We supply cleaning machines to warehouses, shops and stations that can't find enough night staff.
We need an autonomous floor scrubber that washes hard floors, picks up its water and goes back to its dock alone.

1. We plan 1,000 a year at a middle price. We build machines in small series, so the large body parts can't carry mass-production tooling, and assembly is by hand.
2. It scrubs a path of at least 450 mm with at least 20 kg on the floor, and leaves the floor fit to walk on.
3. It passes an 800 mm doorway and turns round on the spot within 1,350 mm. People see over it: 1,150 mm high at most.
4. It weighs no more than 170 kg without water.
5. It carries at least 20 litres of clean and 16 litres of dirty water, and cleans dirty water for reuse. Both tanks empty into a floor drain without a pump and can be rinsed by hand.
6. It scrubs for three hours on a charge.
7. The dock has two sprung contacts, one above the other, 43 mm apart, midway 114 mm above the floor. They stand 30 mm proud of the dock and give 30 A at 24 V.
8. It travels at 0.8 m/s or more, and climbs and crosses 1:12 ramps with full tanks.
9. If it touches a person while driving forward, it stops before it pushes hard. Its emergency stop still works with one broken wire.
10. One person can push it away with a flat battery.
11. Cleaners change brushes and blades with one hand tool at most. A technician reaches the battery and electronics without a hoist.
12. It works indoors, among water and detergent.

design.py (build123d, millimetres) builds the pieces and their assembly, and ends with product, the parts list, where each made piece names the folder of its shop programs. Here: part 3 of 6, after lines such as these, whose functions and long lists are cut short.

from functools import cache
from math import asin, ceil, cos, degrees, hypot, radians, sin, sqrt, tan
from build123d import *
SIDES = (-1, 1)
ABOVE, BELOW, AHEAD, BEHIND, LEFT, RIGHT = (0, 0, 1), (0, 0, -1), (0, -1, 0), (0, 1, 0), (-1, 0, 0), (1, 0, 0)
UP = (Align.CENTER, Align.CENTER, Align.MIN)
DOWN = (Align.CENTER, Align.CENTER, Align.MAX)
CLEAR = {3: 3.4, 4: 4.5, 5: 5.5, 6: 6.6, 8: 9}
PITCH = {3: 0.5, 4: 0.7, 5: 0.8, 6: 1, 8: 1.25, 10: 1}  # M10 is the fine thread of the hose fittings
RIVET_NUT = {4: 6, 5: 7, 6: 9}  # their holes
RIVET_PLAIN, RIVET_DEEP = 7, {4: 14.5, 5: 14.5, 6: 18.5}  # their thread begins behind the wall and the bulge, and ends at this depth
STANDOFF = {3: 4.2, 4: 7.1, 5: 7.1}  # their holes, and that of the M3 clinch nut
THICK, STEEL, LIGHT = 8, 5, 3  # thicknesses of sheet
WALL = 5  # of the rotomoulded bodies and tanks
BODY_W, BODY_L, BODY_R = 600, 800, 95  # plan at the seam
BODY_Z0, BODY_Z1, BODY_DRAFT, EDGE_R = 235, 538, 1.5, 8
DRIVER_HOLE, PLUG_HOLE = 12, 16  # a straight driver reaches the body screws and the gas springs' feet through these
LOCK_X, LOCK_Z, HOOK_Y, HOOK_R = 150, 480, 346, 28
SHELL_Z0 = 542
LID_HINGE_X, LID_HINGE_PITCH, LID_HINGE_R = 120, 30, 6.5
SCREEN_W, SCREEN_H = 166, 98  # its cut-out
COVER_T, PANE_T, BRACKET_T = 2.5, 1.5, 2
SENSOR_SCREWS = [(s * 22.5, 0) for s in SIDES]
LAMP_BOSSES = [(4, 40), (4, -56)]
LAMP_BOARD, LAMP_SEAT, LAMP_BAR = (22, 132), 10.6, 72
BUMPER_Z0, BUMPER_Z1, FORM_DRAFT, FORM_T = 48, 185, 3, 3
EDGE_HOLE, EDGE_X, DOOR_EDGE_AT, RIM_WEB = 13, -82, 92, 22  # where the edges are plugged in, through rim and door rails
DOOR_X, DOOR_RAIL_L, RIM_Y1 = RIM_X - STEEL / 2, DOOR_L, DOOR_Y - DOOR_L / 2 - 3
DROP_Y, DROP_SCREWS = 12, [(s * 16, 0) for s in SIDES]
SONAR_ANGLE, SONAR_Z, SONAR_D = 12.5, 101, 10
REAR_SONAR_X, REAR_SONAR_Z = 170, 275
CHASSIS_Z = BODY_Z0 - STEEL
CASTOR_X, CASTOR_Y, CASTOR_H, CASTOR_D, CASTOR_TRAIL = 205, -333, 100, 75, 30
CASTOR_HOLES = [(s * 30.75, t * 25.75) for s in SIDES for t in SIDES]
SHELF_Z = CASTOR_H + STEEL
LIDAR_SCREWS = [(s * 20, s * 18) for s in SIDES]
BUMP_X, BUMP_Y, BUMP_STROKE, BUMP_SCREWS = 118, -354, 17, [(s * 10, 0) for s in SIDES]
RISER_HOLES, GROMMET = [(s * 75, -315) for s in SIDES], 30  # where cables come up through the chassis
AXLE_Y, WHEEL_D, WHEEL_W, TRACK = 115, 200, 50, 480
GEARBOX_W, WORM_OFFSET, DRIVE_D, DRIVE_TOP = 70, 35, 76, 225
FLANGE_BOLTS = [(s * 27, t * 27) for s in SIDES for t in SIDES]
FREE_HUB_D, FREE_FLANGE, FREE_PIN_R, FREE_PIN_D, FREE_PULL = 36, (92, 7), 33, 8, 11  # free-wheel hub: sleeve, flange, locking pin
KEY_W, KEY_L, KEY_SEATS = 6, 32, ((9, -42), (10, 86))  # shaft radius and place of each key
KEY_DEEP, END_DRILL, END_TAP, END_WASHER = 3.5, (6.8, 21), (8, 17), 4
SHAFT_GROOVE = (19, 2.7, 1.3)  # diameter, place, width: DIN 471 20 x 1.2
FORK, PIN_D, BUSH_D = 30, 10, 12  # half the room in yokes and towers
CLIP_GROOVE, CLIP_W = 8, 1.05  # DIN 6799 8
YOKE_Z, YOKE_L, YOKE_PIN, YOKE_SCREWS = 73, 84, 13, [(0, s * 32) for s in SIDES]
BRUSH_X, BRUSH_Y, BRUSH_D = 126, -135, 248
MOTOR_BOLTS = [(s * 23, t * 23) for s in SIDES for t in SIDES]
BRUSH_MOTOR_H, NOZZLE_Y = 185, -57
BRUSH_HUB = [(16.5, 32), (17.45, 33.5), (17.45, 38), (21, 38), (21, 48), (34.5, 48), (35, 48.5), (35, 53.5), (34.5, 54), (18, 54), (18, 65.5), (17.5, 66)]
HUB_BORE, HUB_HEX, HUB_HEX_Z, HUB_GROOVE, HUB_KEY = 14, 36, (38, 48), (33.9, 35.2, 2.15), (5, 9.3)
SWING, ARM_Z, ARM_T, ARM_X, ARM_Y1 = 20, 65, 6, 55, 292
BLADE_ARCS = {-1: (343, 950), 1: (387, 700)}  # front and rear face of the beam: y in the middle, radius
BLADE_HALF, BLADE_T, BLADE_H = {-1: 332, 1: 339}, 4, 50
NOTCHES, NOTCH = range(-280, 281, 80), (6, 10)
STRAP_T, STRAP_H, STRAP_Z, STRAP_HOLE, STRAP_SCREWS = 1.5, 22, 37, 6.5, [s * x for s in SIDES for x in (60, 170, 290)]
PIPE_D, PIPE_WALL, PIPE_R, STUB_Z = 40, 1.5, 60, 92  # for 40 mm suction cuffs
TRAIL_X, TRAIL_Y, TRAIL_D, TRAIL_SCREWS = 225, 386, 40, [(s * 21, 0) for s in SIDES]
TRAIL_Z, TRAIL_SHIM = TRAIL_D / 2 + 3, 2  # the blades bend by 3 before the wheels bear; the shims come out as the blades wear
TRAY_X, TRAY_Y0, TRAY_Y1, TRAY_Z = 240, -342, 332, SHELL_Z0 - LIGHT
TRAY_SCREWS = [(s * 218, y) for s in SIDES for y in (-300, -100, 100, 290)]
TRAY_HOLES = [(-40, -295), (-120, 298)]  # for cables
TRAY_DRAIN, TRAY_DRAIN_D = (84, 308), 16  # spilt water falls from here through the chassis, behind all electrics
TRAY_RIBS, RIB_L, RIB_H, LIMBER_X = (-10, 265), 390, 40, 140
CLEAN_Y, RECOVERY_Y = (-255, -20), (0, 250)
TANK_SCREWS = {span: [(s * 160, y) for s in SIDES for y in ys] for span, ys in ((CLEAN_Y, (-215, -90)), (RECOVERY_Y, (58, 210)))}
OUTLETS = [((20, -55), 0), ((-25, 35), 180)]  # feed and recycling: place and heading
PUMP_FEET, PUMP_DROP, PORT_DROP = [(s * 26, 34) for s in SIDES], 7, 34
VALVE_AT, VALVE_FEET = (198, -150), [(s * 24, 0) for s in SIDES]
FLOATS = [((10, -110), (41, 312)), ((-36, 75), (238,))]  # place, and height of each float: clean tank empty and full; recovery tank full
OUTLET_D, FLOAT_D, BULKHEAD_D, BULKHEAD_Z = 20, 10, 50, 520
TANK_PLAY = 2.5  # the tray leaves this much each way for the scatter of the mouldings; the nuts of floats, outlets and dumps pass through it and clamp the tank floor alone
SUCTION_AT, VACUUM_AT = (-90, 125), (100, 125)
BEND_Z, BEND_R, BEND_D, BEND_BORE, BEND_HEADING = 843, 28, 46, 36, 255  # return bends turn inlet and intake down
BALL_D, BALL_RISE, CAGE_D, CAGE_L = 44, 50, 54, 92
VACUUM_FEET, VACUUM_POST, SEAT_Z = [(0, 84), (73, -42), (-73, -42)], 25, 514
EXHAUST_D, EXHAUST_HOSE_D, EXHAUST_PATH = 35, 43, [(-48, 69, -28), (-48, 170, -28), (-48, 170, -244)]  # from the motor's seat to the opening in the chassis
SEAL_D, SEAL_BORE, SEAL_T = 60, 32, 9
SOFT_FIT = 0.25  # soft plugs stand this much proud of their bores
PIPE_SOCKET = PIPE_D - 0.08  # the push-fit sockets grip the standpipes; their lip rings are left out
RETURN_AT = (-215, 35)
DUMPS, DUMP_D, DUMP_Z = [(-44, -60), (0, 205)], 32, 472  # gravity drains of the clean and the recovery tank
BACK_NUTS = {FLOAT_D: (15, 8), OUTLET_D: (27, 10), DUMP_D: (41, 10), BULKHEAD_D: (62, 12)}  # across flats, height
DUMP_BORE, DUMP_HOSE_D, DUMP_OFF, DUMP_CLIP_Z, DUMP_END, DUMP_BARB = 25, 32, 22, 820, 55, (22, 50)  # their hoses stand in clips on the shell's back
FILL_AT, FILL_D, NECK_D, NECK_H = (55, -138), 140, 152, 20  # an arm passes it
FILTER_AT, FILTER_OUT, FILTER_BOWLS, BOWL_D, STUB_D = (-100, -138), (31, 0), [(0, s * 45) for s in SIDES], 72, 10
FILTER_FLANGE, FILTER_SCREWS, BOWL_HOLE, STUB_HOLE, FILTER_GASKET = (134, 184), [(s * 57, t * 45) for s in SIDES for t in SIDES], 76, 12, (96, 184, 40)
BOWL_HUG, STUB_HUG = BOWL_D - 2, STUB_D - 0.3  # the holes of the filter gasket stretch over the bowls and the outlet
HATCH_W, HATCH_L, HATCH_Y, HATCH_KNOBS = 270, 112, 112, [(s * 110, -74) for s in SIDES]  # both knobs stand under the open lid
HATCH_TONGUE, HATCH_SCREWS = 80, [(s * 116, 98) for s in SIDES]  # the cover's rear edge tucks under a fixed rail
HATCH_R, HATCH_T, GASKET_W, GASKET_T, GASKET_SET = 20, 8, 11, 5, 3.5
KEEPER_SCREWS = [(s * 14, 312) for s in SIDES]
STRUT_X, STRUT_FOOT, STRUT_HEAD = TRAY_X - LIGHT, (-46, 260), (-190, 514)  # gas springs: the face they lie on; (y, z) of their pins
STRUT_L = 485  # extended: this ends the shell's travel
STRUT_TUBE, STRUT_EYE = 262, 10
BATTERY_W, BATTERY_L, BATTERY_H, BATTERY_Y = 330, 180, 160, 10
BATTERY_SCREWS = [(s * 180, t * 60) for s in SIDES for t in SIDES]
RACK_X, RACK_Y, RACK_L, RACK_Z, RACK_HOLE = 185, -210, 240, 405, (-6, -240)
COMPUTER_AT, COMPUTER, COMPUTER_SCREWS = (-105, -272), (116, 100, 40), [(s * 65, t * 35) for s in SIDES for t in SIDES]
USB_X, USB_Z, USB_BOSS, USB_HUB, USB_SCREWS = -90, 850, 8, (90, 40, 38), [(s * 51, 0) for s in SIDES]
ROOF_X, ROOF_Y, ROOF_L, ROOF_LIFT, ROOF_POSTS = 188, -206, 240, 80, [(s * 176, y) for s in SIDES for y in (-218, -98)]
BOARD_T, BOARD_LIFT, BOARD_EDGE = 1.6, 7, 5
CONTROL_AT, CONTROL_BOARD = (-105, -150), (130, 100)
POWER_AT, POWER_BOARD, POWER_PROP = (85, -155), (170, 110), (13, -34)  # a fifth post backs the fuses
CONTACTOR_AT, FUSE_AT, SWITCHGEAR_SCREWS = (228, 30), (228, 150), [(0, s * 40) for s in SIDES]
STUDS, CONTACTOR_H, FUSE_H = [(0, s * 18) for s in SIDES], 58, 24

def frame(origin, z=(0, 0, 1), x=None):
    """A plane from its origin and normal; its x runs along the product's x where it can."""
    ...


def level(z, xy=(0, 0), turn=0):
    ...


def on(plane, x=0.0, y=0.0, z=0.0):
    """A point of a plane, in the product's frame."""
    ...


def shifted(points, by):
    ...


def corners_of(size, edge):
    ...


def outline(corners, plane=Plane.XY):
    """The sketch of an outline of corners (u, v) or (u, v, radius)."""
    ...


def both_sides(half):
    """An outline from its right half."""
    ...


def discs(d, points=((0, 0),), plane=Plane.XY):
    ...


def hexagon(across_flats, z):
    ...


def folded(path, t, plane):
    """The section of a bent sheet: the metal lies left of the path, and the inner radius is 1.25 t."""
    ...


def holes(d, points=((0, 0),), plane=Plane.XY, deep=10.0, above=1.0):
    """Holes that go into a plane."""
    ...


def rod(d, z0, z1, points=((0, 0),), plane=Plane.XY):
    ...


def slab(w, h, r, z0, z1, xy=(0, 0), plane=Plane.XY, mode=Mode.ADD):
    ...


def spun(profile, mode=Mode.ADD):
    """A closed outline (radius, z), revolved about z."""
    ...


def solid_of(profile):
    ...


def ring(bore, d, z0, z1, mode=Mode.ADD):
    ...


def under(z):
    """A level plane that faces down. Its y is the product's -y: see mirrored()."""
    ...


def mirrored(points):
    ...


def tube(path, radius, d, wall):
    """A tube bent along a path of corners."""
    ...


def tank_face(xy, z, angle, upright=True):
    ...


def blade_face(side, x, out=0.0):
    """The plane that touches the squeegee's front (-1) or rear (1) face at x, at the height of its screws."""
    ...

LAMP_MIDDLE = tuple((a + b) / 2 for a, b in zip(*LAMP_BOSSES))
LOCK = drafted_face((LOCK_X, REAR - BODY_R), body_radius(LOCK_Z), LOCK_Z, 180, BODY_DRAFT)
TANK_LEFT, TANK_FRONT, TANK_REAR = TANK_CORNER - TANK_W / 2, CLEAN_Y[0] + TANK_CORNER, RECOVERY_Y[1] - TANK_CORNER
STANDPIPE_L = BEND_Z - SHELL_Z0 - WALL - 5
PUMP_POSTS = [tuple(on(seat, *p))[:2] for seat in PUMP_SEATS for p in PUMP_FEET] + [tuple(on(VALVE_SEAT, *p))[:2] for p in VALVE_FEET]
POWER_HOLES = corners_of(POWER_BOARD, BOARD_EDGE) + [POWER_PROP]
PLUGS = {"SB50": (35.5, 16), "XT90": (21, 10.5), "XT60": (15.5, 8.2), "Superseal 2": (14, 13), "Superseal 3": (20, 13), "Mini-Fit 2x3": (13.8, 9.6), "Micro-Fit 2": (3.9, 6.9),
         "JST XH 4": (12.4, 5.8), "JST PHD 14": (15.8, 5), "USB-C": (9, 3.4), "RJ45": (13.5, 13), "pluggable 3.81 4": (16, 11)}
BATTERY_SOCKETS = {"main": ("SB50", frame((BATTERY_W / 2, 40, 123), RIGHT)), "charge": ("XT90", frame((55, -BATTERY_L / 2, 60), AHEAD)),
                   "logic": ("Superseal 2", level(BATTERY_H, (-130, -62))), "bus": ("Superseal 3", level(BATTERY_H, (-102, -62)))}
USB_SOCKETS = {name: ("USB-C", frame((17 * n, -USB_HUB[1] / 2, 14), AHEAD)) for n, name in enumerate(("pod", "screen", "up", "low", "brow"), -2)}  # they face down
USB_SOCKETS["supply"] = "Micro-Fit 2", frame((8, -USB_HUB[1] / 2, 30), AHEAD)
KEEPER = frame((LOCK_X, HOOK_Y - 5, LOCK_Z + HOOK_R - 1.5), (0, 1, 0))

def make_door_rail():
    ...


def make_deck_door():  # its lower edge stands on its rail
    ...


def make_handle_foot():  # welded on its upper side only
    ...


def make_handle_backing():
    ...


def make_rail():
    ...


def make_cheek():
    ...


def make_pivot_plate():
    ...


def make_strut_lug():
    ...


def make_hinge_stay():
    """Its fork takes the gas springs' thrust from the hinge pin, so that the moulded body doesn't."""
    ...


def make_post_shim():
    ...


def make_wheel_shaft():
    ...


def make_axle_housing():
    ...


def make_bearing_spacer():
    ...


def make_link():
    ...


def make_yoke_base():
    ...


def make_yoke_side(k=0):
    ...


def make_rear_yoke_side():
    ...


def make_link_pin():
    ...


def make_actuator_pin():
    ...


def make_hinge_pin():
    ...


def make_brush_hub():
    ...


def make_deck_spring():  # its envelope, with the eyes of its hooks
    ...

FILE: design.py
def bowed(side, out, t, z0, z1):
    """A strip along the beam's front or rear face, with the holes for its screws."""
    y, r = BLADE_ARCS[side]
    half = degrees(asin(BLADE_HALF[side] / r))
    section = Plane.XZ.rotated((0, 0, 90 - half))
    section.origin = (0, y - r, 0)
    r0, r1 = r + side * out, r + side * (out + t)
    revolve(outline([(r0, z0), (r1, z0), (r1, z1), (r0, z1)], section), Axis(section.origin, (0, 0, 1)), 2 * half)
    for x in STRAP_SCREWS:
        holes(STRAP_HOLE, plane=blade_face(side, x, out + t))


def make_front_blade():  # both blades are drawn as they touch down, before the squeegee's weight bends them
    with BuildPart() as blade:
        bowed(-1, 0, BLADE_T, 0, BLADE_H)
        with Locations(*[blade_face(-1, x).location * Location((0, -STRAP_Z)) for x in NOTCHES]):
            Box(NOTCH[0], 2 * NOTCH[1], 12, mode=Mode.SUBTRACT)  # notches let the water in
    return blade.part


def make_rear_blade():
    with BuildPart() as blade:
        bowed(1, 0, BLADE_T, 0, BLADE_H)
    return blade.part


def make_strap(side):
    with BuildPart() as strap:
        bowed(side, BLADE_T, STRAP_T, STRAP_Z - STRAP_H / 2, STRAP_Z + STRAP_H / 2)
    return strap.part


def make_front_strap():
    return make_strap(-1)


def make_rear_strap():
    return make_strap(1)


# ---------------------------------------------------------------- tank tray and tank fittings


def make_tank_tray():
    y, z = STRUT_HEAD[0], STRUT_HEAD[1] - SHELL_Z0
    side = [(TRAY_Y0, 1), (TRAY_Y0, -9), (TRAY_Y0 + 15, -24, 6), (y - 14, -24, 3), (y - 10, z - 11, 8), (y + 10, z - 11, 8), (y + 14, -24, 3), (TRAY_Y1, -24, 6), (TRAY_Y1, 1)]
    with BuildPart() as tray:
        extrude(folded([(TRAY_X, -50), (TRAY_X, 0), (-TRAY_X, 0), (-TRAY_X, -50)], LIGHT, Plane.XZ), BODY_L / 2, both=True)
        extrude(outline(side, Plane.YZ), BODY_W / 2, both=True, mode=Mode.INTERSECT)
        holes(CLEAR[6] - 0.4, [(y, z)], Plane.YZ.offset(TRAY_X), 2 * TRAY_X)
        holes(CLEAR[6], TRAY_SCREWS)
        holes(6 + 2 * TANK_PLAY, TANK_SCREWS[CLEAN_Y] + TANK_SCREWS[RECOVERY_Y])
        for d, points in ((FLOAT_D, [xy for xy, _ in FLOATS]), (OUTLET_D, [xy for xy, _ in OUTLETS]), (DUMP_D, DUMPS)):
            holes(ceil(BACK_NUTS[d][0] / cos(radians(30)) + 2 * TANK_PLAY), points)
        holes(BULKHEAD_D + 2 * TANK_PLAY, [SUCTION_AT, VACUUM_AT])  # the bulkheads' nuts bear on the tray, so the vacuum can't lift the tank floor off the face seals
        holes(OUTLET_D + 1, [RETURN_AT])
        holes(GROMMET, TRAY_HOLES)
        holes(STANDOFF[4], PUMP_POSTS)
        holes(STANDOFF[5], shifted(VACUUM_FEET, VACUUM_AT))
        holes(CLEAR[5], shifted(KEEPER_SCREWS, (LOCK_X, 0)))
        holes(TRAY_DRAIN_D, [TRAY_DRAIN])
    return tray.part


def make_tray_rib():
    with BuildPart() as rib:
        extrude(outline(both_sides([(RIB_L / 2, 0), (RIB_L / 2, 15, 5), (RIB_L / 2 - 50, RIB_H, 20)])), LIGHT / 2, both=True)
        holes(TRAY_DRAIN_D, [(s * LIMBER_X, 0) for s in SIDES], level(LIGHT))  # spilt water passes under it
    return rib.part


def make_keeper():
    y, z = KEEPER.origin.Y, KEEPER.origin.Z - TRAY_Z
    with BuildPart() as keeper:
        extrude(folded([(y, z - 10), (y, 0), (y - 40, 0)], LIGHT, Plane.YZ), 23, both=True)
        for xy in KEEPER_SCREWS:  # slots set the pin to the hook
            slab(CLEAR[5], CLEAR[5] + 6, 3, -LIGHT, 0, xy, mode=Mode.SUBTRACT)
        holes(CLEAR[6] - 0.4, plane=frame((0, y, z), (0, 1, 0)))
    return keeper.part


def make_standpipe():
    with BuildPart() as pipe:
        ring(PIPE_D - 2 * PIPE_WALL, PIPE_D, 0, STANDPIPE_L)
    return pipe.part


def make_face_seal():
    with BuildPart() as seal:
        rod(SEAL_D, 0, SEAL_T)
        holes(SEAL_BORE, plane=level(SEAL_T))
    return seal.part


def make_hatch_gasket():
    with BuildPart() as gasket:
        slab(HATCH_W + 2 * GASKET_W, HATCH_L + 2 * GASKET_W, HATCH_R + GASKET_W, 0, GASKET_T)
        slab(HATCH_W, HATCH_L, HATCH_R, 0, GASKET_T, mode=Mode.SUBTRACT)
    return gasket.part


def make_filter_gasket():
    with BuildPart() as gasket:
        slab(*FILTER_GASKET, 0, GASKET_T)
        holes(BOWL_HUG, FILTER_BOWLS, level(GASKET_T))
        holes(STUB_HUG, [FILTER_OUT], level(GASKET_T))
    return gasket.part


def make_hatch_cover():
    front = HATCH_KNOBS[0][1] - 15
    with BuildPart() as cover:
        slab(HATCH_W + 2 * GASKET_W + 20, HATCH_TONGUE - front, 25, 0, HATCH_T, (0, (HATCH_TONGUE + front) / 2))
        holes(CLEAR[6], HATCH_KNOBS, level(HATCH_T))
    return cover.part


def make_hatch_rail():
    """The cover is slid under its lip with the front raised; drawn down by the knobs, it squeezes the gasket all round."""
    (x, y), high, web = HATCH_SCREWS[1], GASKET_SET + HATCH_T, HATCH_TONGUE + 3
    with BuildPart() as rail:
        extrude(folded([(web - 10, high), (web, high), (web, 0), (y + 14, 0)], BRACKET_T, Plane.YZ), x + 14, both=True)
        holes(CLEAR[6], HATCH_SCREWS, level(BRACKET_T))
    return rail.part


# ---------------------------------------------------------------- circuit boards


def make_board(size, screws, d):
    with BuildPart() as board:
        Box(*size, BOARD_T, align=UP)
        holes(d, screws, level(BOARD_T))
    return board.part


def make_control_board():
    return make_board(CONTROL_BOARD, corners_of(CONTROL_BOARD, BOARD_EDGE), 3.2)


def make_power_board():
    return make_board(POWER_BOARD, POWER_HOLES, 3.2)


def make_lamp_board():
    return make_board(LAMP_BOARD, [(0, y - LAMP_MIDDLE[1]) for _, y in LAMP_BOSSES], 3.7)


# ---------------------------------------------------------------- standard parts


@cache
def make_cap_screw(d, length):  # ISO 4762
    head, key = {3: (5.5, 2.5), 4: (7, 3), 5: (8.5, 4), 6: (10, 5), 8: (13, 6)}[d]
    with BuildPart() as screw:
        spun(solid_of([(d / 2 - 0.4, -length), (d / 2, 0.4 - length), (d / 2, 0), (head / 2, 0), (head / 2, 0.9 * d), (head / 2 - 0.1 * d, d)]))
        extrude(hexagon(key, d / 2), d, mode=Mode.SUBTRACT)
    return screw.part


@cache
def make_button_screw(d, length):  # ISO 7380
    head, key = {3: (5.7, 2), 4: (7.6, 2.5), 5: (9.5, 3), 6: (10.5, 4), 8: (14, 5)}[d]
    with BuildPart() as screw:
        spun(solid_of([(d / 2 - 0.4, -length), (d / 2, 0.4 - length), (d / 2, 0), (head / 2, 0), (0.46 * head, 0.55 * d, 0.45 * d)]))
        extrude(hexagon(key, 0.2 * d), d, mode=Mode.SUBTRACT)
    return screw.part


@cache
def make_tapping_screw(length):  # 3.5, pan head
    with BuildPart() as screw:
        spun(solid_of([(0.35, -length), (1.75, 2.8 - length), (1.75, 0), (3.3, 0), (3.3, 2.9, 1.3)]))
        for w, h in ((3.6, 0.8), (0.8, 3.6)):
            slab(w, h, 0.2, 1.3, 3, mode=Mode.SUBTRACT)
    return screw.part


def make_shoulder_screw(length, d=8):  # ISO 7379
    thread, tip, head, high = {8: (6, 11, 13, 5.5), 10: (8, 13, 16, 7)}[d]
    with BuildPart() as screw:
        spun(solid_of([(thread / 2, -tip), (thread / 2, 0), (d / 2 - 0.01, 0), (d / 2 - 0.01, length), (head / 2, length), (head / 2, length + high)]))
        extrude(hexagon(d / 2, length + 2), high, mode=Mode.SUBTRACT)
    return screw.part


@cache
def make_nut(d, across_flats, h):
    with BuildPart() as nut:
        extrude(hexagon(across_flats, 0), h)
        holes(d, plane=level(h), deep=h)
    return nut.part


def make_back_nut(d):
    return make_nut(d, *BACK_NUTS[d])


@cache
def make_lock_nut(d):  # ISO 10511
    flats, h, top = {4: (7, 3.2, 5), 5: (8, 4.7, 6.2), 6: (10, 5.2, 7), 8: (13, 6.8, 9.2)}[d]
    with BuildPart() as nut:
        add(make_nut(d, flats, h))
        spun([(d / 2, h), (0.47 * flats, h), (0.4 * flats, top), (d / 2, top)])
    return nut.part


@cache
def make_clinch_nut():  # M3
    with BuildPart() as nut:
        ring(3, STANDOFF[3], -0.9, 0)
        ring(3, 6.3, 0, 1.5)
    return nut.part


@cache
def make_roof_post():  # hexagon spacer M4, male and female
    with BuildPart() as post:
        extrude(hexagon(7, 0), ROOF_LIFT)
        rod(4, -6, 0)
        holes(4, plane=level(ROOF_LIFT))
    return post.part


@cache
def make_ring(bore, d, h):  # washers, sleeves and standoffs; bearings, lip seals and inserts without balls, lip or knurl
    with BuildPart() as part:
        ring(bore, d, 0, h)
    return part.part


@cache
def make_circlip(bore, d, h, gap):
    with BuildPart() as clip:
        ring(bore, d, 0, h)
        with Locations((d / 2, 0)):
            Box(d, gap, 3 * h, mode=Mode.SUBTRACT)
    return clip.part


def make_shaft_circlip():  # DIN 471 20 x 1.2
    r, lugs = SHAFT_GROOVE[0] / 2, [(s * 3.8, -10.85) for s in SIDES]
    with BuildPart() as clip:
        rod(2 * r + 4.15, 0, 1.2, [(0, 0.5)])
        for xy in lugs:
            slab(4, 8, 0.4, 0, 1.2, xy)
        ring(2 * r, 2 * r + 8, 0, 1.2, Mode.INTERSECT)
        slab(3.6, 20, 0.4, 0, 1.2, (0, -r), mode=Mode.SUBTRACT)
        holes(2, lugs, level(1.2))
    return clip.part


@cache
def make_bush(bore, d, flange, length, t=1.0):  # flange on z = 0, body below
    with BuildPart() as bush:
        ring(bore + 0.04, d, t - length, 0)
        ring(bore + 0.04, flange, 0, t)
    return bush.part


@cache
def make_rivet_nut(d):  # closed end, flush head; the bulge that setting raises behind the wall is left off
    with BuildPart() as nut:
        rod(RIVET_NUT[d], -RIVET_DEEP[d] - 1.5, 0)
        holes(d + 0.4, deep=RIVET_PLAIN)
        holes(d, deep=RIVET_DEEP[d])
    return nut.part


@cache
def make_retaining_spacer():  # its three lips ride on the thread, so that the knob stays in the cover
    with BuildPart() as spacer:
        ring(7, 13, 0, GASKET_SET)
        with PolarLocations(3.5, 3):
            Box(1, 2, 0.6, align=UP)
    return spacer.part


@cache
def make_weld_boss():  # with an M3 insert
    with BuildPart() as boss:
        spun(solid_of([(11, 0), (11, 2), (7, 3), (7, USB_BOSS)]))
        holes(3, plane=level(USB_BOSS), deep=7)
    return boss.part


@cache
def make_blanking_plug():
    r = PLUG_HOLE / 2
    with BuildPart() as plug:
        spun(solid_of([(r - 1, -WALL - 3), (r + SOFT_FIT, -WALL), (r + SOFT_FIT, 0), (r + 2.5, 0), (r + 2.5, 1.5, 1)]))
    return plug.part

def make_key():  # DIN 6885 A
    with BuildPart() as key:
        slab(KEY_W, KEY_L, KEY_W / 2, 0, KEY_W, plane=Plane.YZ)
    return key.part


def make_star_knob(size, d, length):
    with BuildPart() as knob:
        spun(solid_of([(d / 2, -length), (d / 2, 0), (0.22 * size, 0), (0.22 * size, 0.3 * size), (size / 2, 0.36 * size), (size / 2, 0.62 * size, 3)]))
        with PolarLocations(0.56 * size, 6):
            Cylinder(0.16 * size, size, align=UP, mode=Mode.SUBTRACT)
    return knob.part


def make_wing_screw():  # DIN 316 M5 x 12
    with BuildPart() as screw:
        spun(solid_of([(2.5, -12), (2.5, 0), (5, 0), (4, 6.5)]))
        extrude(outline(both_sides([(4, 1), (13, 8, 2), (11, 13, 2), (2, 6)]), Plane.XZ), 1, both=True)
    return screw.part


def make_rest():  # push-in rubber buffer
    with BuildPart() as rest:
        spun(solid_of([(3, -8), (3, 0), (8, 0), (7, SHELL_Z0 - BODY_Z1, 1)]))
    return rest.part


def make_grommet(t):
    r = GROMMET / 2
    with BuildPart() as grommet:
        spun([(r - 2.5, -t - 2, 1), (r + 3, -t - 2), (r + 3, -t), (r, -t), (r, 0), (r + 3, 0), (r + 3, 2), (r - 2.5, 2, 1)])
    return grommet.part


def make_tie_mount():
    with BuildPart() as mount:
        slab(19, 19, 2, 0, 1.5)
        slab(8, 8, 1, 1.5, 5)
        with Locations((0, 0, 2.5)):
            Box(5, 10, 2, mode=Mode.SUBTRACT)
    return mount.part


def make_buffer():
    high = CHASSIS_Z - BUMPER_Z1
    with BuildPart() as buffer:
        rod(30, 0, high)
        holes(8, plane=level(high), deep=12)
        holes(8, plane=under(0), deep=12)
    return buffer.part


# ---------------------------------------------------------------- bought units: running gear and motors


def keyway(r, z0, z1):
    with Locations((0, 0, z0)):
        Box(r + KEY_W - KEY_DEEP + 0.3, KEY_W, z1 - z0, align=(Align.MIN, Align.CENTER, Align.MIN), mode=Mode.SUBTRACT)


def make_gearmotor():
    """Right-angle gearbox on the axle, with motor, brake and encoder standing above it."""
    worm = [(0, WORM_OFFSET)]
    with BuildPart() as motor:
        slab(92, 92, 20, -GEARBOX_W / 2, GEARBOX_W / 2, plane=Plane.YZ)
        rod(46, -42, 50, worm)
        for d, z0, z1 in ((DRIVE_D - 7, 46, 56), (DRIVE_D - 10, 56, 168), (DRIVE_D - 7, 168, 176), (DRIVE_D - 12, 176, 204), (DRIVE_D - 18, 204, DRIVE_TOP)):
            rod(d, z0, z1, worm)
        holes(30.2, plane=Plane.YZ.offset(GEARBOX_W / 2), deep=GEARBOX_W)
        holes(58, plane=Plane.YZ, deep=8.05, above=8.05)
        for s in SIDES:
            holes(8, FLANGE_BOLTS, frame((s * GEARBOX_W / 2, 0, 0), (s, 0, 0)), 17)
    return motor.part


def make_gearmotor_output():
    with BuildPart() as output:
        ring(18, 30, -STEEL - GEARBOX_W, -STEEL)
        ring(18, 56, -STEEL - GEARBOX_W / 2 - 8, -STEEL - GEARBOX_W / 2 + 8)  # its gear wheel
        keyway(9, -STEEL - GEARBOX_W, -STEEL)
    return output.part


def make_wheel_hub():
    """Keyed to the shaft. The wheel runs on its sleeve, and is driven through the pin in its flange."""
    r, w, (d, t), pin = FREE_HUB_D / 2, WHEEL_W, FREE_FLANGE, [(0, FREE_PIN_R)]
    with BuildPart() as hub:
        spun([(10, 0), (r + 4, 0), (r + 4, 3), (r, 3), (r, w - t), (d / 2, w - t), (d / 2, w, 2), (10, w)])
        rod(16, w, w + 11, pin)
        keyway(10, 0, w)
        holes(FREE_PIN_D + 0.1, pin, level(w + 11), t + 11)
    return hub.part


def make_wheel_pin():  # sprung; pulled out and given a quarter turn, it stays out and the machine can be pushed
    w = WHEEL_W
    with BuildPart() as pin:
        tip = w - FREE_FLANGE[1] - FREE_PULL + 1
        spun(solid_of([(FREE_PIN_D / 2 - 1, tip), (FREE_PIN_D / 2, tip + 1), (FREE_PIN_D / 2, w + 11), (8, w + 11), (8, w + 17), (12, w + 20), (12, w + 25, 3)]))
    return pin.part


def make_wheel_centre():
    r, w, bore, face = WHEEL_D / 2 - 18, WHEEL_W, FREE_HUB_D / 2 + 0.04, WHEEL_W - FREE_FLANGE[1] - 0.1
    with BuildPart() as centre:
        spun([(bore, 3.1), (25, 3.1), (27, 19, 3), (r - 7, 19, 3), (r - 5, 0), (r, 0), (r, w), (r - 5, w), (r - 7, w - 19, 3), (42, w - 19, 2), (41, face), (bore, face)])
        with PolarLocations(58, 8):
            Cylinder(13, w, align=UP, mode=Mode.SUBTRACT)
        with Locations((0, 0, face)), PolarLocations(FREE_PIN_R, 8):
            Cylinder(FREE_PIN_D / 2 + 0.05, FREE_PULL, align=DOWN, mode=Mode.SUBTRACT)
    return centre.part


def make_tyre():
    with BuildPart() as tyre:
        spun([(WHEEL_D / 2 - 18, 0), (WHEEL_D / 2, 0, 8), (WHEEL_D / 2, WHEEL_W, 8), (WHEEL_D / 2 - 18, WHEEL_W)])
    return tyre.part


def make_castor_plate():
    with BuildPart() as plate:
        slab(77, 67, 7, -2.5, 0)
        rod(50, -7, -2.5)
        holes(8.2, CASTOR_HOLES)
        holes(12.1)
    return plate.part


def make_castor_fork():
    y, z = CASTOR_TRAIL, CASTOR_D / 2 - CASTOR_H
    with BuildPart() as fork:
        extrude(outline([(-20, -11.5), (y - 8, z - 10, 6), (y + 12, z - 10, 6), (24, -11.5)], Plane.YZ), 18.5, both=True)
        with Locations((0, 0, -14)):
            Box(32, 120, 80, align=DOWN, mode=Mode.SUBTRACT)
        rod(50, -11.5, -7.1)
        rod(12, -7.1, -0.5)
        rod(8, -21, 21, [(y, z)], Plane.YZ)
    return fork.part


def make_small_wheel(d, w, bore, hub):
    with BuildPart() as wheel:
        spun([(bore / 2, -w / 2), (d / 2, -w / 2, w / 5), (d / 2, w / 2, w / 5), (bore / 2, w / 2)])
        ring(bore, bore + 8, -hub / 2, hub / 2)
        for s in SIDES:
            ring(bore + 10, 0.72 * d, s * w / 4, s * w, Mode.SUBTRACT)
    return wheel.part


def make_trail_fork():
    z = TRAIL_Z + TRAIL_SHIM - ARM_Z
    with BuildPart() as fork:
        extrude(outline(both_sides([(7, z - 7, 5), (14, 0)]), Plane.YZ), 12, both=True)
        with Locations((0, 0, -2)):
            Box(20, 40, 80, align=DOWN, mode=Mode.SUBTRACT)
        slab(56, 28, 4, -2, 0)
        rod(6, -14, 14, [(0, z)], Plane.YZ)
        holes(CLEAR[5], TRAIL_SCREWS)
    return fork.part


def make_brush_motor():
    with BuildPart() as motor:
        spun(solid_of([(20, -3), (20, 0), (42, 0), (42, 12), (40, 12), (40, 58), (42, 58), (42, 70), (38.5, 70), (38.5, 165), (40, 165), (40, BRUSH_MOTOR_H, 6)]))
        holes(17.1, plane=under(-3), deep=25)
        holes(6, MOTOR_BOLTS, under(0), 12)
    return motor.part


def make_brush_shaft():
    end, shoulder = BRUSH_HUB[0][1] + 1 - YOKE_Z, BRUSH_HUB[-1][1] - YOKE_Z
    with BuildPart() as shaft:
        spun(solid_of([(6.5, end), (6.99, end + 0.5), (6.99, shoulder), (8.5, shoulder), (8.5, 21.9)]))
        slab(HUB_KEY[0] - 0.02, 25, 3, 4, 9, (0, (end + shoulder) / 2), Plane.YZ)  # its key
        holes(6, plane=under(end), deep=16)
    return shaft.part


def make_actuator(length):
    """It hangs from its rear pin, which runs along x."""
    with BuildPart() as case:
        slab(20, 30, 9, -10, 10, (0, -5), Plane.YZ)
        slab(42, 80, 19, -48, -18, (0, 19))
        rod(33, 15 - length, -48)
        rod(38, -106, -48, [(0, 38)])
        holes(20.1, plane=under(15 - length), deep=length - 65)
        holes(PIN_D + 0.05, plane=Plane.YZ.offset(10), deep=20)
    return case.part


def make_actuator_rod(length):
    with BuildPart() as ram:
        rod(20, -10, length - 60)
        holes(PIN_D + 0.05, plane=Plane.YZ.offset(10), deep=20)
    return ram.part


def strut_eye():
    rod(16, -4.9, 4.9, plane=Plane.YZ)
    holes(8.1, plane=Plane.YZ.offset(5))


def make_strut_tube():
    with BuildPart() as strut:
        rod(8, 5, 22)
        rod(18, 22, STRUT_TUBE)
        holes(14.1, plane=level(250), deep=220, above=0)
        holes(8.1, plane=level(STRUT_TUBE), deep=13)
        strut_eye()
    return strut.part


def make_strut_rod():
    with BuildPart() as strut:
        rod(8, 5, STRUT_L - 250)
        rod(14, STRUT_L - 250, STRUT_L - 242)
        strut_eye()
    return strut.part


def make_strut_lock():  # at full length it springs across the cylinder's end, until a hand presses it back in line
    with BuildPart() as sleeve:
        spun([(4, 18), (11, 18), (11, STRUT_L - STRUT_TUBE - 2), (10, STRUT_L - STRUT_TUBE - 2), (10, 26), (4, 26)])
    return sleeve.part


def make_brush_back():
    z0, z1 = HUB_HEX_Z
    with BuildPart() as back:
        spun([(0, z0), (30, z0), (34, 30), (BRUSH_D / 2 - 3, 30), (BRUSH_D / 2 - 3, 42, 3), (72, 44), (70, 54), (67, 54), (66, 40), (47, 40), (45, z1), (0, z1)])
        extrude(hexagon(HUB_HEX + 0.3, z0), z1 - z0, mode=Mode.SUBTRACT)
        ring(35.4, 48, 33, z0)
        ring(30, 39.6, HUB_GROOVE[1], HUB_GROOVE[1] + HUB_GROOVE[2], Mode.SUBTRACT)  # room for its clip to spread
        with PolarLocations(-NOZZLE_Y, 8):  # the water runs from the trough to the floor
            Cylinder(5, 50, align=UP, mode=Mode.SUBTRACT)
    return back.part


@cache
def make_brush_clip():
    """A round wire that sits 0.5 deep in the hub's groove: about 35 N push the brush on or pull it off."""
    d, z, w = HUB_GROOVE
    with BuildPart() as clip:
        revolve(discs(2, [(d / 2 + 1, z + w / 2)], Plane.XZ), Axis.Z, 340)
    return clip.part


def make_bristles():
    with BuildPart() as bristles:
        ring(132, BRUSH_D - 6, 28, 30)
        for r, count in ((76, 24), (96, 30), (116, 36)):
            with PolarLocations(r, count):
                Cone(8, 4.5, 28, align=UP)
    return bristles.part


def make_hinge_leaf(side):
    """The fixed leaf (1) has the outer knuckles, the pin and the stops; the moving leaf (-1) has the middle knuckle."""
    pin = [(0, LID_HINGE_R)]
    with BuildPart() as leaf:
        slab(46 + 4 * side, 18, 3, 0, 5, (0, side * 16))
        for x0, x1 in ((-25, -12.2), (12.2, 25)) if side > 0 else ((-12, 12),):
            slab(x1 - x0, 10, 1, 0.5, 5, ((x0 + x1) / 2, side * 5))
            rod(2 * LID_HINGE_R, x0, x1, pin, Plane.YZ)
        if side > 0:
            for s in SIDES:
                slab(3.4, 10, 0.5, LID_HINGE_R + 1, 21, (s * 23.2, 5 - LID_HINGE_R))
            rod(6, -13, 13, pin, Plane.YZ)
        else:
            holes(6, pin, Plane.YZ.offset(12), 24)
        holes(CLEAR[5], [(s * LID_HINGE_PITCH / 2, side * LID_HINGE_PITCH / 2) for s in SIDES], level(5))
    return leaf.part


def make_lock_barrel():
    with BuildPart() as barrel:
        spun([(6.05, -50), (9.5, -50), (9.5, 0), (13, 0), (11.5, 3), (6.05, 3)])
    return barrel.part


def make_lock_plug():
    with BuildPart() as plug:
        rod(12, HOOK_Y - LOCK.origin.Y + 1.5, 3)
        slab(2, 8, 0.5, -6, 3, mode=Mode.SUBTRACT)
        holes(5, plane=under(HOOK_Y - LOCK.origin.Y + 1.5))
    return plug.part


def make_lock_hook():  # its ramp draws the shell down onto the seal
    r = HOOK_R
    ramp = [(-27, r - 0.5), (-14, r + 3.8), (-3, r + 4.3)]
    with BuildPart() as hook:
        extrude(outline([(-10, -10, 6), (20, -10, 8), (20, r + 13, 12), (-15, r + 13, 20), (-31, r + 5, 2), *ramp, (8, r + 4.3, 3), (8, r - 8, 3), (-10, 10, 4)]), 3, dir=(0, 0, -1))
        holes(CLEAR[5])
    return hook.part


# ---------------------------------------------------------------- bought units: water and air


def make_vacuum_motor():
    (u, _, v), foot = EXHAUST_PATH[0], SHELL_Z0 - SEAT_Z - VACUUM_POST
    exhaust = frame((u, 92, v), BEHIND)
    with BuildPart() as motor:
        spun(solid_of([(30, -104), (44, -100), (44, -56), (72, -50, 4), (72, 0, 8)]))
        for x, y in VACUUM_FEET:
            slab(36, 18, 8, foot - 5, foot, (74, 0), frame((0, 0, 0), x=(x, y, 0)))
        rod(EXHAUST_D, -92, 0, plane=exhaust)
        holes(EXHAUST_D - 6, plane=exhaust, deep=92)
        holes(110, plane=level(-12), deep=30, above=0)
        holes(PIPE_D - 4, deep=14)
        holes(CLEAR[5], VACUUM_FEET, level(foot))
    return motor.part


def make_exhaust_hose():  # it leads the damp air out of the battery bay
    with BuildPart() as hose:
        tube(EXHAUST_PATH, 45, EXHAUST_HOSE_D, 4.4)
    return hose.part


@cache
def make_hose_clip(hose):
    bore = hose - 0.4
    with BuildPart() as clip:
        ring(bore, bore + 1.6, 0, 9)
        rod(9, -11, 11, [(bore / 2 + 4.8, 4.5)], Plane.YZ)
    return clip.part


def ports(z, reach):
    """Two push-in ports for 8 mm tube, along x."""
    rod(16, -reach, reach, [(0, z)], Plane.YZ)
    holes(7, [(0, z)], Plane.YZ.offset(reach), 2 * reach)


def make_pump():
    z = PUMP_DROP - PORT_DROP
    with BuildPart() as pump:
        slab(66, 22, 6, -4, 0, (0, PUMP_FEET[0][1]))
        slab(24, 22, 3, -12, -4, (0, PUMP_FEET[0][1]))
        slab(48, 48, 9, -20, 16, (0, z), Plane.XZ)
        rod(38, -88, -20, [(0, z)], Plane.XZ)
        ports(z, 36)
        holes(CLEAR[4], PUMP_FEET, deep=4)
    return pump.part


def make_valve():
    z = PUMP_DROP - PORT_DROP
    with BuildPart() as valve:
        slab(60, 18, 5, -4, 0)
        slab(26, 26, 4, z - 10, -4)
        rod(26, 13, 46, [(0, z + 4)], Plane.XZ)  # coil
        ports(z, 18)
        holes(CLEAR[4], VALVE_FEET, deep=4)
    return valve.part


def make_strainer():
    """A mesh basket on a tank connector; its sealing washer lies on z = 0."""
    with BuildPart() as strainer:
        spun(solid_of([(OUTLET_D / 2, -26), (OUTLET_D / 2, 0), (17, 0), (17, 4), (15, 4), (15, 40, 6)]))
        extrude(hexagon(13, 40), 8)
        holes(12, plane=under(-26), deep=62)
        for z in (9, 19, 29):
            holes(6, [(0, z)], Plane.YZ.offset(16), 32)
            holes(6, [(0, z)], Plane.XZ.offset(16), 32)
    return strainer.part


def make_elbow():
    """A stem elbow for 8 mm tube; it points along x."""
    with BuildPart() as elbow:
        rod(17, -9, 16)
        rod(12, 16, 30)
        rod(16, 0, 20, plane=Plane.YZ)
        holes(7, plane=level(30), deep=33)
        holes(7, plane=Plane.YZ.offset(20), deep=20)
    return elbow.part


def make_nozzle(tee):
    """A push-in elbow or run tee, M10 x 1. Its 1.6 jet takes 1.4 m of head at 0.5 l/min, so both brushes get the same water."""
    with BuildPart() as nozzle:
        rod(10, -10, 0)
        extrude(hexagon(17, 0), 7)
        rod(17, 7, 38 if tee else 29)
        rod(16, 0, 22, [(0, 20)], Plane.YZ)
        holes(6, plane=under(-8), deep=46 if tee else 31, above=0)
        holes(1.6, plane=under(-10))
        holes(6, [(0, 20)], Plane.YZ.offset(22), 22)
    return nozzle.part


def make_dump_outlet():
    """A flat tank outlet with a hexagon socket; its sealing washer lies on z = 0."""
    with BuildPart() as outlet:
        spun([(DUMP_BORE / 2, -26), (DUMP_D / 2 - 1, -26), (DUMP_D / 2, -25), (DUMP_D / 2, 0), (23, 0), (21, 2.5), (DUMP_BORE / 2, 2.5)])
        extrude(hexagon(DUMP_BORE - 1, -5), 8, mode=Mode.SUBTRACT)
    return outlet.part


def make_dump_elbow():
    """A stem elbow; its hose tail points along x."""
    seat = SHELL_Z0 + WALL - 26 - DUMP_Z
    with BuildPart() as elbow:
        spun(solid_of([(15, -15, 6), (15, seat), (DUMP_BORE / 2, seat), (DUMP_BORE / 2, seat + 20)]))
        rod(DUMP_BORE, 0, DUMP_BARB[1], plane=Plane.YZ)
        holes(DUMP_BORE - 3, plane=level(seat + 20), deep=seat + 31.5)
        holes(DUMP_BORE - 4, plane=Plane.YZ.offset(DUMP_BARB[1]), deep=DUMP_BARB[1])
    return elbow.part


def make_dump_hose(path):
    with BuildPart() as hose:
        tube(path, PIPE_R, DUMP_HOSE_D, (DUMP_HOSE_D - DUMP_BORE) / 2 + SOFT_FIT)
    return hose.part


def make_dump_plug():  # a turn of its wing spreads it in the hose
    with BuildPart() as plug:
        spun(solid_of([(DUMP_BORE / 2 - 1.5, -24), (DUMP_BORE / 2, -21), (DUMP_BORE / 2, 0), (DUMP_HOSE_D / 2, 0), (DUMP_HOSE_D / 2, 5, 2)]))
        slab(28, 5, 2, 5, 20)
    return plug.part


def make_hose_holder():  # the hose runs along y
    with BuildPart() as holder:
        slab(20, 16, 2, 0, 7)
        rod(DUMP_HOSE_D + 5, -8, 8, [(0, DUMP_OFF)], Plane.XZ)
        holes(DUMP_HOSE_D - 0.4, [(0, DUMP_OFF)], Plane.XZ.offset(8), 16)
        slab(DUMP_HOSE_D - 4, 24, 1, DUMP_OFF, 2 * DUMP_OFF, mode=Mode.SUBTRACT)
        holes(10.5, plane=level(12), deep=9)
        holes(CLEAR[5], plane=level(3))
    return holder.part


def make_bulkhead():
    z = BULKHEAD_Z - SHELL_Z0 - WALL
    with BuildPart() as fitting:
        spun([(17.5, z), (BULKHEAD_D / 2, z), (BULKHEAD_D / 2, 0), (32, 0), (32, 5), (24, 5), (24, 40), (PIPE_D / 2 + 0.8, 40), (PIPE_SOCKET / 2, 39), (PIPE_SOCKET / 2, 5), (17.5, 5)])
    return fitting.part


def make_float_switch(levels):
    with BuildPart() as switch:
        spun(solid_of([(FLOAT_D / 2, -18), (FLOAT_D / 2, 0), (10, 0), (10, 2), (4, 2), (4, levels[-1] + 19)]))
        extrude(hexagon(17, 2), 6)
        for z in levels:
            spun(solid_of([(13, z - 13, 5), (13, z + 13, 5)]))
    return switch.part


def make_filter_head():
    with BuildPart() as head:
        slab(*FILTER_FLANGE, 30, 0, 5)
        slab(86, FILTER_FLANGE[1] - 6, 40, 5, 30)
        rod(16, -58, -40, [(0, 17)], Plane.YZ)
        holes(7, [(0, 17)], frame((-58, 0, 0), (-1, 0, 0), (0, -1, 0)), 92)
        holes(6, [(0, 16)], Plane.XZ, FILTER_BOWLS[1][1], FILTER_BOWLS[1][1])  # its galleries
        holes(20, FILTER_BOWLS, under(0), 20)
        rod(STUB_D, -14, 0, [FILTER_OUT])  # its outlet reaches into the clean tank
        holes(6, [FILTER_OUT], level(17), 31, 0)
        holes(CLEAR[6], FILTER_SCREWS, level(5))
    return head.part


def make_filter_bowl():
    r = BOWL_D / 2
    with BuildPart() as bowl:
        spun([(0, -165), (r - 3, -165, 14), (r, -10), (r, 0), (r - 3, 0), (r - 6, -162, 11), (0, -162)])
    return bowl.part


def make_filler_neck():
    r = FILL_D / 2
    with BuildPart() as neck:
        spun([(r, -WALL), (r + 2.8, -WALL), (r + 2.8, 0), (r + 14, 0), (r + 14, 3), (NECK_D / 2, 3), (NECK_D / 2, NECK_H), (r, NECK_H)])
    return neck.part


def make_filler_cap():
    r = NECK_D / 2
    with BuildPart() as cap:
        spun([(0, NECK_H), (r, NECK_H), (r, 5), (r + 4, 5), (r + 4, NECK_H + 4, 3), (0, NECK_H + 4)])
        slab(110, 8, 3, NECK_H + 4, NECK_H + 18)
        rod(22, NECK_H + 4, NECK_H + 14, [(0, 36)])
        holes(2, [(0, 36)], level(NECK_H + 14), 14)  # its vent, which a ball shuts when the tank tips
    return cap.part


def return_bend():
    """A socket for the pipe, and a half turn toward +x that ends facing down."""
    with BuildSketch() as section:
        Circle(BEND_D / 2)
        Circle(BEND_BORE / 2, mode=Mode.SUBTRACT)
    revolve(section.sketch, Axis((BEND_R, 0, 0), (0, 1, 0)), 180)
    ring(PIPE_SOCKET, BEND_D, -20, 0)


def make_inlet_bend():
    with BuildPart() as bend:
        return_bend()
        rod(PIPE_D, -22, 0, [(2 * BEND_R, 0)])
        holes(BEND_BORE, [(2 * BEND_R, 0)], deep=22, above=0)
    return bend.part


def make_filter_bag():
    r = PIPE_D / 2 - 0.6
    with BuildPart() as bag:
        spun([(0, -190), (31, -190, 20), (31, -40), (r + 2, -24), (r + 2, -2), (r, -2), (r, -24), (30, -40.5), (30, -189, 19), (0, -189)])
    return bag.part


def make_air_screen():
    """The intake draws upward through a cage; a ball floats up in it and shuts the bend before water or foam can."""
    mouth = [(2 * BEND_R, 0)]
    with BuildPart() as screen:
        return_bend()
        rod(CAGE_D, -CAGE_L, 0, mouth)
        holes(BEND_BORE, mouth, deep=5, above=0)
        holes(BALL_D + 4, mouth, level(-4), CAGE_L - 7, 0)
        with Locations((*mouth[0], -CAGE_L / 2)), PolarLocations(CAGE_D / 2, 10):
            Box(10, 9, CAGE_L - 14, mode=Mode.SUBTRACT)
    return screen.part


def make_float_ball():
    with BuildPart() as ball:
        Sphere(BALL_D / 2, align=UP)
    return ball.part


# ---------------------------------------------------------------- bought units: electrics


def sockets(table):
    for kind, mouth in table.values():
        slab(*PLUGS[kind], 1, -1.5, 0, plane=mouth, mode=Mode.SUBTRACT)


def make_usb_hub():
    w, l, h = USB_HUB
    with BuildPart() as hub:
        slab(w, l, 3, 0, h)
        slab(w + 24, l - 16, 4, 0, 2)
        holes(CLEAR[3], USB_SCREWS, level(2))
        sockets(USB_SOCKETS)
    return hub.part


def make_battery():
    with BuildPart() as battery:
        slab(BATTERY_W, BATTERY_L, 8, 0, BATTERY_H)
        slab(BATTERY_W + 48, 140, 6, 0, 3)
        slab(BATTERY_W + 3, BATTERY_L + 3, 9, BATTERY_H - 18, BATTERY_H - 2)
        holes(CLEAR[5], BATTERY_SCREWS, level(3))
        for kind, mouth in (BATTERY_SOCKETS["main"], BATTERY_SOCKETS["charge"]):
            u, v = (size / 2 + 4 for size in PLUGS[kind])
            extrude(folded([(-u, 0), (-u, v), (u, v), (u, 0)], 1.5, mouth), 8, dir=mouth.z_dir)
        sockets(BATTERY_SOCKETS)
    return battery.part


def make_finned_unit(size, screws, table):  # the computer and the traction driver
    w, l, h = size
    with BuildPart() as unit:
        slab(w, l, 4, 0, h)
        slab(w + 26, l - 14, 4, 0, 2)
        with Locations((0, 0, h)), GridLocations(8, 0, int(w / 8) - 1, 1):
            Box(4, l - 54, 12, mode=Mode.SUBTRACT)
        holes(CLEAR[3], screws, level(2))
        sockets(table)
    return unit.part


def make_switchgear(high):  # the contactor and the fuse holder, each with two M6 studs
    with BuildPart() as unit:
        slab(26, 94, 8, 0, 5)
        slab(42, 64, 12, 0, high)
        rod(14, high, high + 3, STUDS)
        rod(6, high + 3, high + 16, STUDS)
        holes(CLEAR[5], SWITCHGEAR_SCREWS, level(5))
    return unit.part


def make_lidar():
    with BuildPart() as lidar:
        slab(50, 50, 5, 0, 34)
        spun(solid_of([(23, 34), (20, 62), (21, 62), (21, 70, 3)]))
        holes(3, mirrored(LIDAR_SCREWS), under(0), 7)
    return lidar.part


def make_camera(w, h, d, lenses):
    with BuildPart() as camera:
        slab(w, h, 10, -d, 0)
        holes(0.4 * h, [(x, 0) for x in lenses], deep=1.5)
        holes(3, SENSOR_SCREWS, under(-d), 6)
    return camera.part


def make_drop_sensor():
    with BuildPart() as sensor:
        extrude(outline([(-7, 0), (7, 0), (7, 23, 5), (0, 23, 1), (-7, 14)], Plane.YZ), 23, both=True)
        holes(3, DROP_SCREWS, under(0), 7)
    return sensor.part


def make_sonar():
    with BuildPart() as sonar:
        spun(solid_of([(SONAR_D / 2, -12), (SONAR_D / 2, 0), (6, 0), (6, 1.5, 1)]))
    return sonar.part


def make_bump_switch():
    with BuildPart() as switch:
        slab(30, 42, 3, 0, 16, (0, -13))
        holes(7.1, [(0, 8)], Plane.XZ.offset(34), 8 + BUMP_STROKE)
        holes(CLEAR[4], BUMP_SCREWS, level(16), 16)
    return switch.part


def make_bump_plunger():
    with BuildPart() as plunger:
        rod(7, 26, 35 + BUMP_STROKE, [(0, 8)], Plane.XZ)
    return plunger.part


def make_screen():
    with BuildPart() as screen:
        slab(SCREEN_W + 16, SCREEN_H + 16, 8, 0, 4)
        slab(SCREEN_W - 0.2, SCREEN_H - 0.2, 3, -26, 0)
        slab(154, 87, 1, 3.5, 4, mode=Mode.SUBTRACT)
    return screen.part


def make_switch_body():  # 22 mm panel switch
    with BuildPart() as switch:
        spun(solid_of([(11, -20), (11, 0), (15, 0), (14, 10)]))
        holes(14.1, plane=level(10), deep=20)
    return switch.part


def make_contact_block():
    with BuildPart() as block:
        slab(30, 38, 2, -47, -20)
    return block.part


def make_stop_head():
    with BuildPart() as head:
        spun(solid_of([(7, -5), (7, 18), (20, 20), (20, 34, 8)]))
    return head.part


def make_switch_key():
    with BuildPart() as key:
        rod(14, -10, 11)
        slab(22, 28, 8, -1.2, 1.2, (0, 24), Plane.YZ)
    return key.part


# ---------------------------------------------------------------- cable tie mounts: the bundle runs along each plane's x


def mounts(carrier, z, facing, places):
    return {name: (frame((x, y, z), facing, along), carrier) for name, (x, y, along) in places.items()}


USB_SEAT = tank_face((USB_X, TANK_FRONT), USB_Z, 0, False).offset(USB_BOSS)
TIES = {
    **mounts("Chassis plate-1", BODY_Z0, ABOVE, {"left floor": (-40, -350, RIGHT), "right floor": (40, -350, RIGHT), "left lamp": (-185, -348, RIGHT),
                                                 "right lamp": (185, -348, RIGHT), "charge floor": (55, -235, AHEAD), "rear 1": (-235, 70, AHEAD),
                                                 "rear 2": (-235, 215, AHEAD), "rear 3": (-72, 262, RIGHT), "rear 4": (72, 262, RIGHT),
                                                 "left rear": (-REAR_SONAR_X, 315, AHEAD), "right rear": (REAR_SONAR_X, 315, AHEAD)}),
    **mounts("Castor beam-1", SHELF_Z, ABOVE, {"left shelf": (-135, -315, RIGHT), "right shelf": (135, -315, RIGHT), "charge shelf": (80, -355, AHEAD),
                                               "edge shelf": (EDGE_X, -355, AHEAD)}),
    **{f"{side} hanger": (frame((s * (DOOR_X - STEEL), RIM_Y1 - 24, 88), (-s, 0, 0), (0, 1, -1)), f"{side.title()} hanger-1") for s, side in zip(SIDES, ("left", "right"))},
    **mounts("Battery-1", BODY_Z0 + BATTERY_H, ABOVE, {"left motor": (-30, 55, AHEAD), "right motor": (-8, 55, AHEAD), "lift": (22, 55, AHEAD), "main": (147, -20, AHEAD),
                                                       "rear 0": (-153, -25, AHEAD), "left encoder 1": (-54, 75, AHEAD), "right encoder 1": (44, 55, AHEAD),
                                                       "left encoder 2": (64, -45, AHEAD), "right encoder 2": (86, -45, AHEAD)}),
    **mounts("Electronics rack-1", RACK_Z, ABOVE, {"left lane": (-30, -112, AHEAD), "right lane": (-10, -112, AHEAD), "front": (-20, -305, AHEAD)}),
    **mounts("Electronics rack-1", RACK_Z - LIGHT, BELOW, {"left brush": (-85, -262, AHEAD), "right brush": (85, -262, AHEAD), "deck": (-6, -280, AHEAD),
                                                           "hose rack": (110, -315, RIGHT)}),
    **{name: (frame((s * (RACK_X + LIGHT), -235, 370), (s, 0, 0), (0, -1, 1)), "Electronics rack-1") for s, name in zip(SIDES, ("signal rack", "power rack"))},
    "coil": (frame((RACK_X + LIGHT, -106, 335), RIGHT, (0, -0.5, 1)), "Electronics rack-1"),
    **mounts("Computer-1", RACK_Z + COMPUTER[2], ABOVE, {"usb rack": (-150, -311, RIGHT)}),
    **mounts("Tank tray-1", TRAY_Z, BELOW, {"usb tray": (-150, -312, RIGHT), "signal tray": (-150, -270, RIGHT), "signal 1": (-62, -180, AHEAD), "signal 2": (-66, 10, AHEAD),
                                            "signal 3": (-40, 160, AHEAD), "power tray": (150, -270, RIGHT), "power 1": (65, -195, AHEAD), "power 2": (55, -10, AHEAD),
                                            "power 4": (0, -145, RIGHT), "hose tray": (130, -320, RIGHT)})}
TANK_TIES = {
    "hub": (tank_face((USB_X, TANK_FRONT), 680, 0), "Clean tank-1"), "hub supply": (tank_face((USB_X + 28, TANK_FRONT), 680, 0), "Clean tank-1"),
    "brow": (tank_face((20, TANK_FRONT), 790, 0), "Clean tank-1"), "pod": (tank_face((TANK_LEFT, -180), 770, -90), "Clean tank-1"),
    "screen 1": (tank_face((TANK_LEFT, -130), 660, -90, False), "Clean tank-1"), "return": (tank_face((TANK_LEFT, -75), 770, -90), "Clean tank-1"),
    "screen 2": (tank_face((TANK_LEFT, 185), 700, -90, False), "Recovery tank-1"), "console": (tank_face((-120, TANK_REAR), 720, 180), "Recovery tank-1"),
    "signal 4": (tank_face((-120, TANK_REAR), 630, 180), "Recovery tank-1"), "screen 3": (tank_face((-18, TANK_REAR), 750, 180, False), "Recovery tank-1"),
    "key": (tank_face((18, TANK_REAR), 830, 180, False), "Recovery tank-1")}


# ---------------------------------------------------------------- the assembly


def across(point, x=0.0, side=1):
    """A place whose z runs along the product's x, outward on that side."""
    return frame(Vector(point) + Vector(side * x, 0, 0), (side, 0, 0)).location


def each(name, first, last=None):
    """Copies 1 to first, or first to last."""
    return [f"{name}-{n}" for n in (range(first, last + 1) if last else range(1, first + 1))]


def put(copies, way=(0, 0, 1), travel=40, **more):
    return {"put": [copies] if isinstance(copies, str) else copies, "from": list(way), "travel": travel, **more}


def lead(copies, *path):
    """A step whose way in is several straight moves, given from its place outward."""
    return {"put": [copies] if isinstance(copies, str) else copies, "path": [list(move) for move in path]}


def group(name, *steps):
    return {"group": name, "steps": list(steps)}


def copies_of(*steps):
    return [c for step in steps for c in (copies_of(*step["steps"]) if "group" in step else step["put"]) if c[0] != "@"]


def hinge(name, base, moves, point, axis=(1, 0, 0), **more):
    return {"name": name, "type": "hinge", "on": base, "moves": moves, "at": list(point), "axis": list(axis), **more}


def slide(name, base, moves, point, axis, **more):
    return {**hinge(name, base, moves, point, axis, **more), "type": "slide"}


def made(name, material, finish, **more):
    return name, {"folder": name.lower().replace(" ", "_"), "material": material, "finish": finish, **more}


def unit(name, sold_as, material, finish, grams, **more):
    return name, {"bought": sold_as, "material": material, "finish": finish, "grams": grams, **more}


def standard(name, size, finish="stainless steel", **more):
    return name, {"bought": size, "finish": finish, **more}


def threads(d, z0, z1, points=((0, 0),), male=False, pitch=None, plane=Plane.XY):
    return [{"male": male, "d": d, "pitch": pitch or PITCH[d], "from": list(on(plane, *p, z0)), "to": list(on(plane, *p, z1))} for p in points]


if __name__ == "__main__":
    cap, button, washer = make_cap_screw, make_button_screw, make_ring(5.3, 15, 2)
    e_clip, nut6, rivet5, rivet6 = make_circlip(CLIP_GROOVE, 16, 1, 6.5), make_lock_nut(6), make_rivet_nut(5), make_rivet_nut(6)
    rail, cheek, pivot_plate, strut_lug, stay = make_rail(), make_cheek(), make_pivot_plate(), make_strut_lug(), make_hinge_stay()
    door, door_rail, handle_foot, backing, tray_rib, shim = make_deck_door(), make_door_rail(), make_handle_foot(), make_handle_backing(), make_tray_rib(), make_post_shim()
    castor_plate, castor_fork, castor_wheel = make_castor_plate(), make_castor_fork(), make_small_wheel(CASTOR_D, 25, 8.1, 31.6)
    gearmotor, output, housing, shaft, spacer, key = make_gearmotor(), make_gearmotor_output(), make_axle_housing(), make_wheel_shaft(), make_bearing_spacer(), make_key()
    wheel_centre, tyre, link, yoke_base, yoke_side, rear_yoke_side = make_wheel_centre(), make_tyre(), make_link(), make_yoke_base(), make_yoke_side(), make_rear_yoke_side()
    link_pin, actuator_pin, hinge_pin, deck_spring = make_link_pin(), make_actuator_pin(), make_hinge_pin(), make_deck_spring()
    brush_motor, brush_shaft, brush_hub, brush_back, bristles = make_brush_motor(), make_brush_shaft(), make_brush_hub(), make_brush_back(), make_bristles()
    wing_screw, beam_knob, hatch_knob, short_pivot, long_pivot = make_wing_screw(), make_star_knob(32, 8, 20), make_star_knob(32, 6, 25), make_shoulder_screw(10), make_shoulder_screw(16)
